**Hand-over note: customer visit, laboratory supplies distributor**

The customer wants a universal 200 µL tip for hand-held, single-channel air-displacement pipettes. It keeps the sample off the pipette and is thrown away after one use. They expect to take 50 million a year. It is a cheap product, and cost matters in every decision.

**Must fit**
- Pipette cone: 4.75 mm across at its end, widening by 0.07 mm on the diameter per mm. Its end sits 7 mm inside the tip's mouth.
- Ejector: pushes on the mouth around a circle about 6.4 mm across. It starts 1 mm above the tip and travels 4 mm.
- Rack: 8 x 12 holes of 5.8 mm at 9 mm pitch, with 50 mm free below the deck. They want at least 1 mm between neighbouring tips.

**Must do**
- Hold 200 µL upright, with the liquid at least 3 mm below the pipette cone.
- Let the user check 10, 50 and 100 µL by eye, within 5%.
- Reach the bottom of a tube 40 mm deep and 6 mm wide. The last 12 mm must enter a 2.5 mm opening.
- Draw 200 µL of water in a second with no more than 2 kPa of suction.
- Go on from the rack with under 50 N and eject with under 30 N, yet stay on against a 5 N pull.
- Not stick inside another tip when shipped loose in bags.
- Weigh under 0.35 g, because their users count plastic waste.

**Environment**
Steam at 121 °C for 20 minutes, in the rack. Water, buffers, ethanol and dilute bleach. Nothing may leach into the sample.

**Our side**
We are a laboratory disposables maker with clean-room moulding, extrusion, thermoforming, blow moulding, printing, automatic assembly and film packing. Outside suppliers cover toolmaking, resins, rubber parts and sterilising.

# The design

### What the pipette and rack already decide

All places below are measured from the mouth. The pipette cone is 4.75 mm across where it stops, 7 mm in. The rack hole is 5.8 mm. The neck between them has to seal, stretch and still pass the hole, so it is the tightest place in the design.

The worst loads are the push onto the pipette in the rack, limited to 50 N, and the ejector's push, limited to 30 N. The liquid loads the tip with only a kilopascal or two.

The 40 mm tube sets the least length below the shoulder, and the 50 mm under the deck sets the most. A total length of 51 mm hangs 45 mm below the deck and satisfies both.

### One piece, and which plastic

A separate rubber seal would tolerate a looser socket, but it means 50 million extra parts and an assembly step. One elastic moulding can seal by its own stretch, so the tip is a single piece.

The material is clear medical-grade polypropylene without dye. It melts at about 160 °C, well above the steam. Polystyrene softens near 100 °C. Polycarbonate survives steam, but this tip has about 320 mm³ of material, which at 1.2 g/cm³ is 0.38 g and over the limit. In polypropylene it is 0.29 g.

Mass also limits the walls. Another 0.2 mm from shoulder to point covers about 500 mm², adding 100 mm³ or 0.09 g, which also breaks the limit. The barrel wall is therefore about 0.43 to 0.67 mm and the liquid cone's 0.38 to 0.58 mm, thinning to 0.2 mm at the point.

### Gripping the cone without a hard push

The socket follows the pipette's taper. With 0.04 mm of press on the diameter, the free bore at 7 mm is 4.71 mm, which puts the taper at 5.2 mm at the mouth. The hoop strain is 0.04 / 4.71 = 0.85%, under the 1.2% or so from which polypropylene springs back.

The simple choice is contact along the whole socket. But a collar 5 mm inside and 7 mm outside, opened by 0.04 mm, presses back at about 3 MPa. Over some 69 mm² that is about 210 N of grip, or 60 N more push at a friction of 0.25. That alone breaks the 50 N limit.

So the socket bears on two bands:

- **Seal band**, from 6 mm inward, on the plain taper under the thin neck. It seals and holds.
- **Guide band**, 0.5 to 1.2 mm, opened by 0.03 mm so that only 0.01 mm of press remains in the stiff rim. It steadies the tip about 5.5 mm away from the seal, middle to middle.

Between them a relief clears the seated cone by 0.06 mm on the diameter. A lead-in, 5.7 mm at the face, catches a cone that arrives off centre. The cone then slides freely until 6.4 mm.

I estimate the grip at 76 N on the seal band and 25 N on the guide band, still to be tested. The taper rises 0.035 a side, so pushing on takes 101 × (0.25 + 0.035) = 29 N and ejecting takes 101 × (0.25 − 0.035) = 22 N.

### Hanging in the rack, and not sticking in the bag

The barrel starts at 5.65 mm, which leaves 0.15 mm of play in the hole. A flat shoulder would let the tip stand off centre by half that play. A shoulder sloped at 45°, from 6.3 mm down to the barrel, centres it. The price is that the hole squeezes the neck during pick-up.

The collar is 7.0 mm across and carries a rounded bead of 7.5 mm, leaving 1.5 mm between neighbours. The rim is flat from 5.7 to 7.0 mm, under the ejector's circle.

A plain cone from barrel to point would slide into another tip and jam, since its slope of about 4° a side is far below the 14° friction angle. Instead the barrel ends at 17.3 mm in a rounded ledge, from about 5.47 down to 4.95 mm. The ledge lands on the next tip's lead-in, which slopes at 27°, too steep to lock.

### Orifice, bore and the three marks

The orifice is 0.45 mm. Drawing 200 µL in a second gives 200 / 0.159 = 1,260 mm/s, which costs 0.79 kPa. Lifting the column 38 mm costs 0.37 kPa and viscous drag about 0.36 kPa, so roughly 1.5 kPa in all. A 0.35 mm orifice would need 2.2 kPa for the speed alone. The point is 0.85 mm across, so its end face is narrow and gives a drop little to cling to.

Printed marks need another process and put ink near the sample. Raised ribs or grooves would lock in a mould that draws along the axis. I use three rounded steps, 0.08 mm high, where the outside gets smaller toward the point. They stand at 20.5, 26.2 and 38.3 mm.

The bore is sized to those steps: 3.65, 2.95 and 1.46 mm across. With straight sides between the last two, the middle mark would read 58 µL. A curved waist, 1.92 mm across halfway, brings it to 50.4 µL. The wall there thickens to 0.58 mm.

### Moulding 50 million

Injection moulding is the only one of our processes that forms the socket, the marks and a 0.45 mm orifice in one shot. With 64 cavities and a 5.5 s cycle, a year's tips take about 1,200 hours.

A split cavity would allow any kind of mark but would leave a seam down the cone and point. I choose an unsplit cavity, drawn along the axis and parted on the bead's crown. This asks several things of the shape:

- The outside narrows toward the point everywhere beyond the crown, by at least 0.5° a side on the long faces.
- The bore narrows all the way, relief included, so that the core pin draws.
- The pin passes through the orifice into a vented nose bush, which supports its thin end against the melt.
- The gate enters the bead's side, away from the seal, the rim face and the wetted end.
- The flat rim takes the stripper.

Two panels, 40° wide and 0.15 mm deep, give room for a cavity number below the collar's surface. They run out at the collar's end toward the point, so they draw too. The toolmaker lasers each cavity's own number into one panel, 0.01 mm deep, so that it reads as matt on clear. The tip shrinks free of it: at 1.5% the 0.8 mm wall there draws back 0.012 mm. As the number differs in all 64 cavities, the model leaves it out.

### From resin to rack

For the tip itself only the resin is bought, and nothing is assembled. The tip is moulded in the clean room, stripped off the pin, inspected by camera for a straight point and an open orifice, then racked or bagged.

### Check against the brief

| Target | Verdict |
|---|---|
| Pipette cone and ejector | Met by size: 0.04 mm of press with the cone at 7 mm, flat rim under the ejector; air seal to be tested |
| 200 µL, 3 mm below the cone | Met: level 12.8 mm from the mouth, 5.8 mm of air |
| Marks within 5% | Met by size: 9.9, 50.4 and 99.3 µL; moulded tips to be tested |
| 40 mm deep, 6 mm wide tube | Met: 45 mm is under 6 mm across |
| Last 12 mm into 2.5 mm | Met: 2.15 mm at most |
| Rack hole, depth and spacing | Met: 0.15 mm play, still over 0.1 mm with the neck stretched by the pipette cone; 45 mm below the deck; 1.5 mm between rims |
| Suction of 2 kPa | About 1.5 kPa; to be tested |
| On with under 50 N, in the rack | 35 N, or 41 N at a friction of 0.3, but about 60 N with the guide band 0.03 mm tight, so still open; to be tested; see below |
| Off with under 30 N | 22 N, or 27 N at a friction of 0.3, but 38 N with the guide band 0.03 mm tight, so open too; slack after 0.6 mm of the ejector's 3 mm push; to be tested |
| Holds against 5 N | At most 17 N at a friction of 0.2, or 10 N with half the seal band's grip; to be tested |
| Not sticking inside another tip | Ledge stops it before it jams; to be tested in bags |
| Under 0.35 g | Met: 0.29 g |
| Steam, chemicals, leaching | Material suits; to be tested |
| Cheap | One piece, one shot; not costed: resin, machine time and inspection to be priced before release |

The forces on and off the pipette are the weakest point. At a friction of 0.3 ejecting comes within 3 N of its limit, and pushing on within 9 N. On a shoulder with a 25° slope the rack hole would squeeze the neck with about 1.24 times the push. If all of that reached the cone, 29 N would become (101 + 55) × 0.285 = 44 N, and at a friction of 0.3 about 54 N. The shoulder therefore slopes at 45°, and its blend into the neck is only 0.2 mm, so that the hole bears on the slope itself. At a friction of 0.3 the squeeze is then (1 − 0.3) / (1 + 0.3) = 0.54 times the push, which comes to (101 + 22) × 0.335 = 41 N. At 0.25 it is 0.6 times the push, which comes to (101 + 21) × 0.285 = 35 N.

The seal band's 76 N is worked out with a 25° shoulder. The 45° one is shorter and leaves less plastic round the band, which can only grip less, so these pushes are upper figures for a socket true to size. With half the 76 N the tip would still hold (38 + 25) × (0.2 − 0.035) = 10 N against the 5 N pull. Eight tips pressed on together would need 230 N even without that squeeze, so this tip suits the single-channel pipettes asked for.

Other trade-offs:

- A socket error of 0.03 mm moves the seat by 0.4 mm. It also exceeds the guide band's 0.01 mm press, so some tips may rock slightly. If that band alone comes out 0.03 mm tight, its press is 0.04 mm and its grip about 100 N. With the cone at 7 mm, ejecting then takes (76 + 100) × 0.215 = 38 N and pushing on in the rack (176 + 36) × 0.285 = 60 N, both over their limits. Before release the core pin's two bands must be corrected from measured trial shots, so that the guide band is at most 0.015 mm tight against the seal band at a friction of 0.25, and less at 0.3. Otherwise it must be eased further, which adds rocking.
- The wall is uneven. It reaches nearly 1.2 mm at the bead, which cools last.
- The panels' 0.15 mm high sides have no draft. If they scuff in trial shots, the panels must widen toward the point.
- The vent at the nose can leave flash, so every orifice needs inspection.

design.py (build123d, millimetres) builds the pieces and their assembly, and ends with product, the parts list, where each made piece names the folder of its shop programs. Its other words: bodies: what moves as one, the first standing still; order: each copy with the way it comes from, and how far; stands: false if it is held, hung or bolted down; part_of: the larger machine; yearly: how many are made in a year; spec: the ratings, loads, sizes and flows of such a product.

FILE: design.py
"""Universal 200 µL pipette tip: one polypropylene moulding. X runs along its axis, from the mouth to the point."""
from math import radians, tan

from build123d import *

LENGTH = 51
DRAFT = tan(radians(0.5))

# Outside
BEAD_D, BEAD_LENGTH = 7.5, 1.2
COLLAR_D, COLLAR_END = 7, 5.6
SHOULDER_D, SHOULDER_END = 6.3, 5.925  # slopes at 45°, so that tip hole 200 squeezes the neck less during pick-up
BARREL_D, BARREL_END = 5.65, 17.3  # keeps over 0.1 of play in tip hole 200 when the pipette's cone swells it
LEDGE_LENGTH = 0.4
CONE_D, POINT_D = 4.95, 0.85
COLLAR_EDGE, NECK_BLEND, POINT_EDGE = 0.2, 0.2, 0.1  # the neck's blend ends below where tip hole 200 bears

# Graduation rings for 100, 50 and 10 µL (middle, diameter): rounded steps that draw straight out of the cavity
RING_100, RING_50, RING_10 = (20.5, 4.5), (26.2, 3.85), (38.3, 2.3)
RING_WIDTH, RING_STEP = 0.15, 0.08  # height

# Sunk panels in the collar
PANEL_ANGLE = 40
PANEL_DEPTH, PANELS = 0.15, 2

# Socket: a seal band in the thin neck and a guide band under the bead, with a relief between them that clears the pipette's cone
SOCKET_D, SOCKET_TAPER, SOCKET_DEPTH = 5.2, 0.07, 10  # tip 200, taper on the diameter; hold to 0.03, which moves the seat 0.4
LEAD_IN_D, LEAD_IN_LENGTH = 5.7, 0.5
GUIDE_END, GUIDE_EASE = 1.2, 0.03  # over the taper's diameter: this stiff band only steadies the tip
RELIEF_START, RELIEF_END, RELIEF = 2.6, 5.6, 0.1  # over the taper's diameter; the bore still narrows all the way, so the core draws
SEAL_START = 6  # from here on the socket is the plain taper

# Liquid passage: the rings mark their volumes within 1 %, and 200 µL stands 13 below the mouth
BORE_LEDGE, BORE_100, BORE_50, BORE_10 = 4.1, 3.65, 2.95, 1.46
BORE_WAIST = 1.92  # midway between the 50 and 10 µL rings
ORIFICE_D = 0.45

# Mates: tip cone 200 with its ejector, and tip hole 200
SEAT_DEPTH, PRESS = 7, 0.04
EJECTOR_GAP, EJECTOR_TRAVEL = 1, 4
RACK_HOLE_D = 5.8


def collar_r(x):
    return COLLAR_D / 2 - DRAFT * (x - BEAD_LENGTH)


def socket(x, ease=0):
    return x, (SOCKET_D - SOCKET_TAPER * x + ease) / 2


def make_bore():
    """Lead-in, guide band, relief, seal band and liquid passage, open to the orifice."""
    (x_100, _), (x_50, _), (x_10, _) = RING_100, RING_50, RING_10
    with BuildPart() as bore:
        with BuildSketch():
            with BuildLine():
                upper = Polyline((0, 0), (0, LEAD_IN_D / 2), socket(LEAD_IN_LENGTH, GUIDE_EASE), socket(GUIDE_END, GUIDE_EASE),
                                 socket(RELIEF_START, RELIEF), socket(RELIEF_END, RELIEF), socket(SEAL_START), socket(SOCKET_DEPTH),
                                 (BARREL_END, BORE_LEDGE / 2), (x_100, BORE_100 / 2), (x_50, BORE_50 / 2))
                waist = ThreePointArc(upper @ 1, ((x_50 + x_10) / 2, BORE_WAIST / 2), (x_10, BORE_10 / 2))
                Polyline(waist @ 1, (LENGTH, ORIFICE_D / 2), (LENGTH, 0), (0, 0))
            make_face()
        revolve(axis=Axis.X)
    return bore.part


def make_tip():
    collar_end = (COLLAR_END, collar_r(COLLAR_END))
    neck = (SHOULDER_END, BARREL_D / 2)
    ledge_x = BARREL_END - LEDGE_LENGTH
    barrel_end = (ledge_x, BARREL_D / 2 - DRAFT * (ledge_x - SHOULDER_END))
    point = (LENGTH, POINT_D / 2)
    bore = make_bore()

    with BuildPart() as tip:
        # Bead, collar, shoulder, barrel and graduated cone
        with BuildSketch() as outside:
            with BuildLine():
                bead = ThreePointArc((0, COLLAR_D / 2), (BEAD_LENGTH / 2, BEAD_D / 2), (BEAD_LENGTH, COLLAR_D / 2))
                Polyline(bead @ 1, collar_end, (COLLAR_END, SHOULDER_D / 2), neck, barrel_end)
                step = TangentArc(barrel_end, (BARREL_END, CONE_D / 2), tangent=(1, -DRAFT))
                for x, d in (RING_100, RING_50, RING_10):
                    cone = Line(step @ 1, (x - RING_WIDTH / 2, (d + RING_STEP) / 2))
                    step = TangentArc(cone @ 1, (x + RING_WIDTH / 2, (d - RING_STEP) / 2), tangent=cone % 1)
                Polyline(step @ 1, point, (LENGTH, 0), (0, 0), bead @ 0)
            make_face()
            for corner, radius in ((collar_end, COLLAR_EDGE), (neck, NECK_BLEND), (point, POINT_EDGE)):
                fillet(outside.vertices().sort_by_distance(corner)[0], radius)
        revolve(axis=Axis.X)

        add(bore, mode=Mode.SUBTRACT)

        # Panels, running out through the shoulder
        for k in range(PANELS):
            with BuildSketch(Plane.XY.rotated((360 * k / PANELS - PANEL_ANGLE / 2, 0, 0))):
                with BuildLine():
                    Polyline(*[(x, collar_r(x) - PANEL_DEPTH) for x in (BEAD_LENGTH, SHOULDER_END)],
                             (SHOULDER_END, BEAD_D / 2), (BEAD_LENGTH, BEAD_D / 2), close=True)
                make_face()
            revolve(axis=Axis.X, revolution_arc=PANEL_ANGLE, mode=Mode.SUBTRACT)
    return tip.part


if __name__ == "__main__":
    assembly = Compound(children=[
        Location((0, 0, BEAD_D / 2)) * make_tip(),  # Tip-1
    ])

ON_COLLAR = [(BEAD_LENGTH + COLLAR_END) / 2, 0, (BEAD_D + COLLAR_D) / 2]
ON_RIM = [0, 0, BEAD_D / 2 + (LEAD_IN_D + COLLAR_D) / 4]
HANG = LENGTH - SHOULDER_END + (SHOULDER_END - COLLAR_END) * (RACK_HOLE_D - BARREL_D) / (SHOULDER_D - BARREL_D)
WEIGHT = 0.003  # newtons

# Each band squeezes the seated cone with its grip (newtons), and goes slack as the cone draws back by its wedge: 29 N on, 22 N off
SEAL_GRIP, GUIDE_GRIP = 76, 25
SEAL_WEDGE, GUIDE_WEDGE = PRESS / SOCKET_TAPER, (PRESS - GUIDE_EASE) / SOCKET_TAPER
FRICTION = 0.25  # clean, dry polypropylene
BREAKAWAY = 0.05  # the give of ejector and collar before the tip slips
GRIPS = [(0, SEAL_GRIP + GUIDE_GRIP), (GUIDE_WEDGE, SEAL_GRIP * (1 - GUIDE_WEDGE / SEAL_WEDGE)), (SEAL_WEDGE, 0)]
PUSH_ON = [[SEAT_DEPTH - back, grip * (FRICTION + SOCKET_TAPER / 2)] for back, grip in reversed(GRIPS)]
PUSH_OFF = [[EJECTOR_GAP + BREAKAWAY + back, grip * (FRICTION - SOCKET_TAPER / 2)] for back, grip in GRIPS]

product = {
    "name": "Universal 200 µL pipette tip",
    "yearly": 50_000_000,
    "pieces": {"Tip": {"folder": "tip", "material": "PP medical", "finish": "clear"}},
    "bodies": {"tip": ["Tip-1"]},
    "order": [{"put": ["Tip-1"]}],
    "stands": False,
    "part_of": "air-displacement pipette",
    "spec": {
        "size": [LENGTH, BEAD_D, BEAD_D],
        "grams": 0.3,
        "mates": [["Tip-1", "tip 200"]],
        "wetted": ["Tip-1"],
        "meets": ["water", "ethanol", "bleach", "autoclave"],
        "range_c": [-80, 121],
        # The suction that draws 200 µL in a second
        "flows": [{"of": "water", "bar": 0.015, "in": [LENGTH - 0.5, 0, BEAD_D / 2], "out": [LEAD_IN_LENGTH, 0, BEAD_D / 2], "bore": ORIFICE_D}],
        # Filling and delivering move nothing in the tip: their strokes and forces are the pipette's
        "acts": [
            {"act": "lift", "mate": "bench", "from": 0, "to": 50, "grip": "Tip-1", "at": ON_COLLAR, "by": ["weight"],
             "curve": [[0, WEIGHT], [50, WEIGHT]], "source": "worked"},
            {"act": "lower into rack", "mate": "tip hole 200", "from": 0, "to": HANG, "grip": "Tip-1", "at": ON_COLLAR, "hold": "rack", "by": ["weight"],
             "curve": [[0, -WEIGHT], [HANG, -WEIGHT]], "source": "worked"},
            {"act": "lift out of rack", "mate": "tip hole 200", "from": 0, "to": HANG, "grip": "Tip-1", "at": ON_COLLAR, "hold": "rack", "by": ["weight"],
             "curve": [[0, WEIGHT], [HANG, WEIGHT]], "source": "worked"},
            # A loose tip, pushed by its collar onto the held pipette. Picking up a racked tip is the pipette's act, against the same bands
            {"act": "tip on", "mate": "tip cone 200", "from": 0, "to": SEAT_DEPTH, "grip": "Tip-1", "at": ON_COLLAR, "hold": "pipette",
             "by": ["hoop stretch and friction of the seal and guide bands on the cone"],
             "curve": [[0, 0], *PUSH_ON], "source": "worked"},
            # The ejector's push on the rim, over its travel from where it has closed its gap
            {"act": "tip eject", "mate": "tip cone 200", "from": EJECTOR_GAP, "to": EJECTOR_TRAVEL, "grip": "Tip-1", "at": ON_RIM, "hold": "pipette",
             "by": ["hoop stretch and friction of the seal and guide bands on the cone"],
             "curve": [[EJECTOR_GAP, 0], *PUSH_OFF, [EJECTOR_TRAVEL, 0]], "source": "worked"},
        ],
    },
}
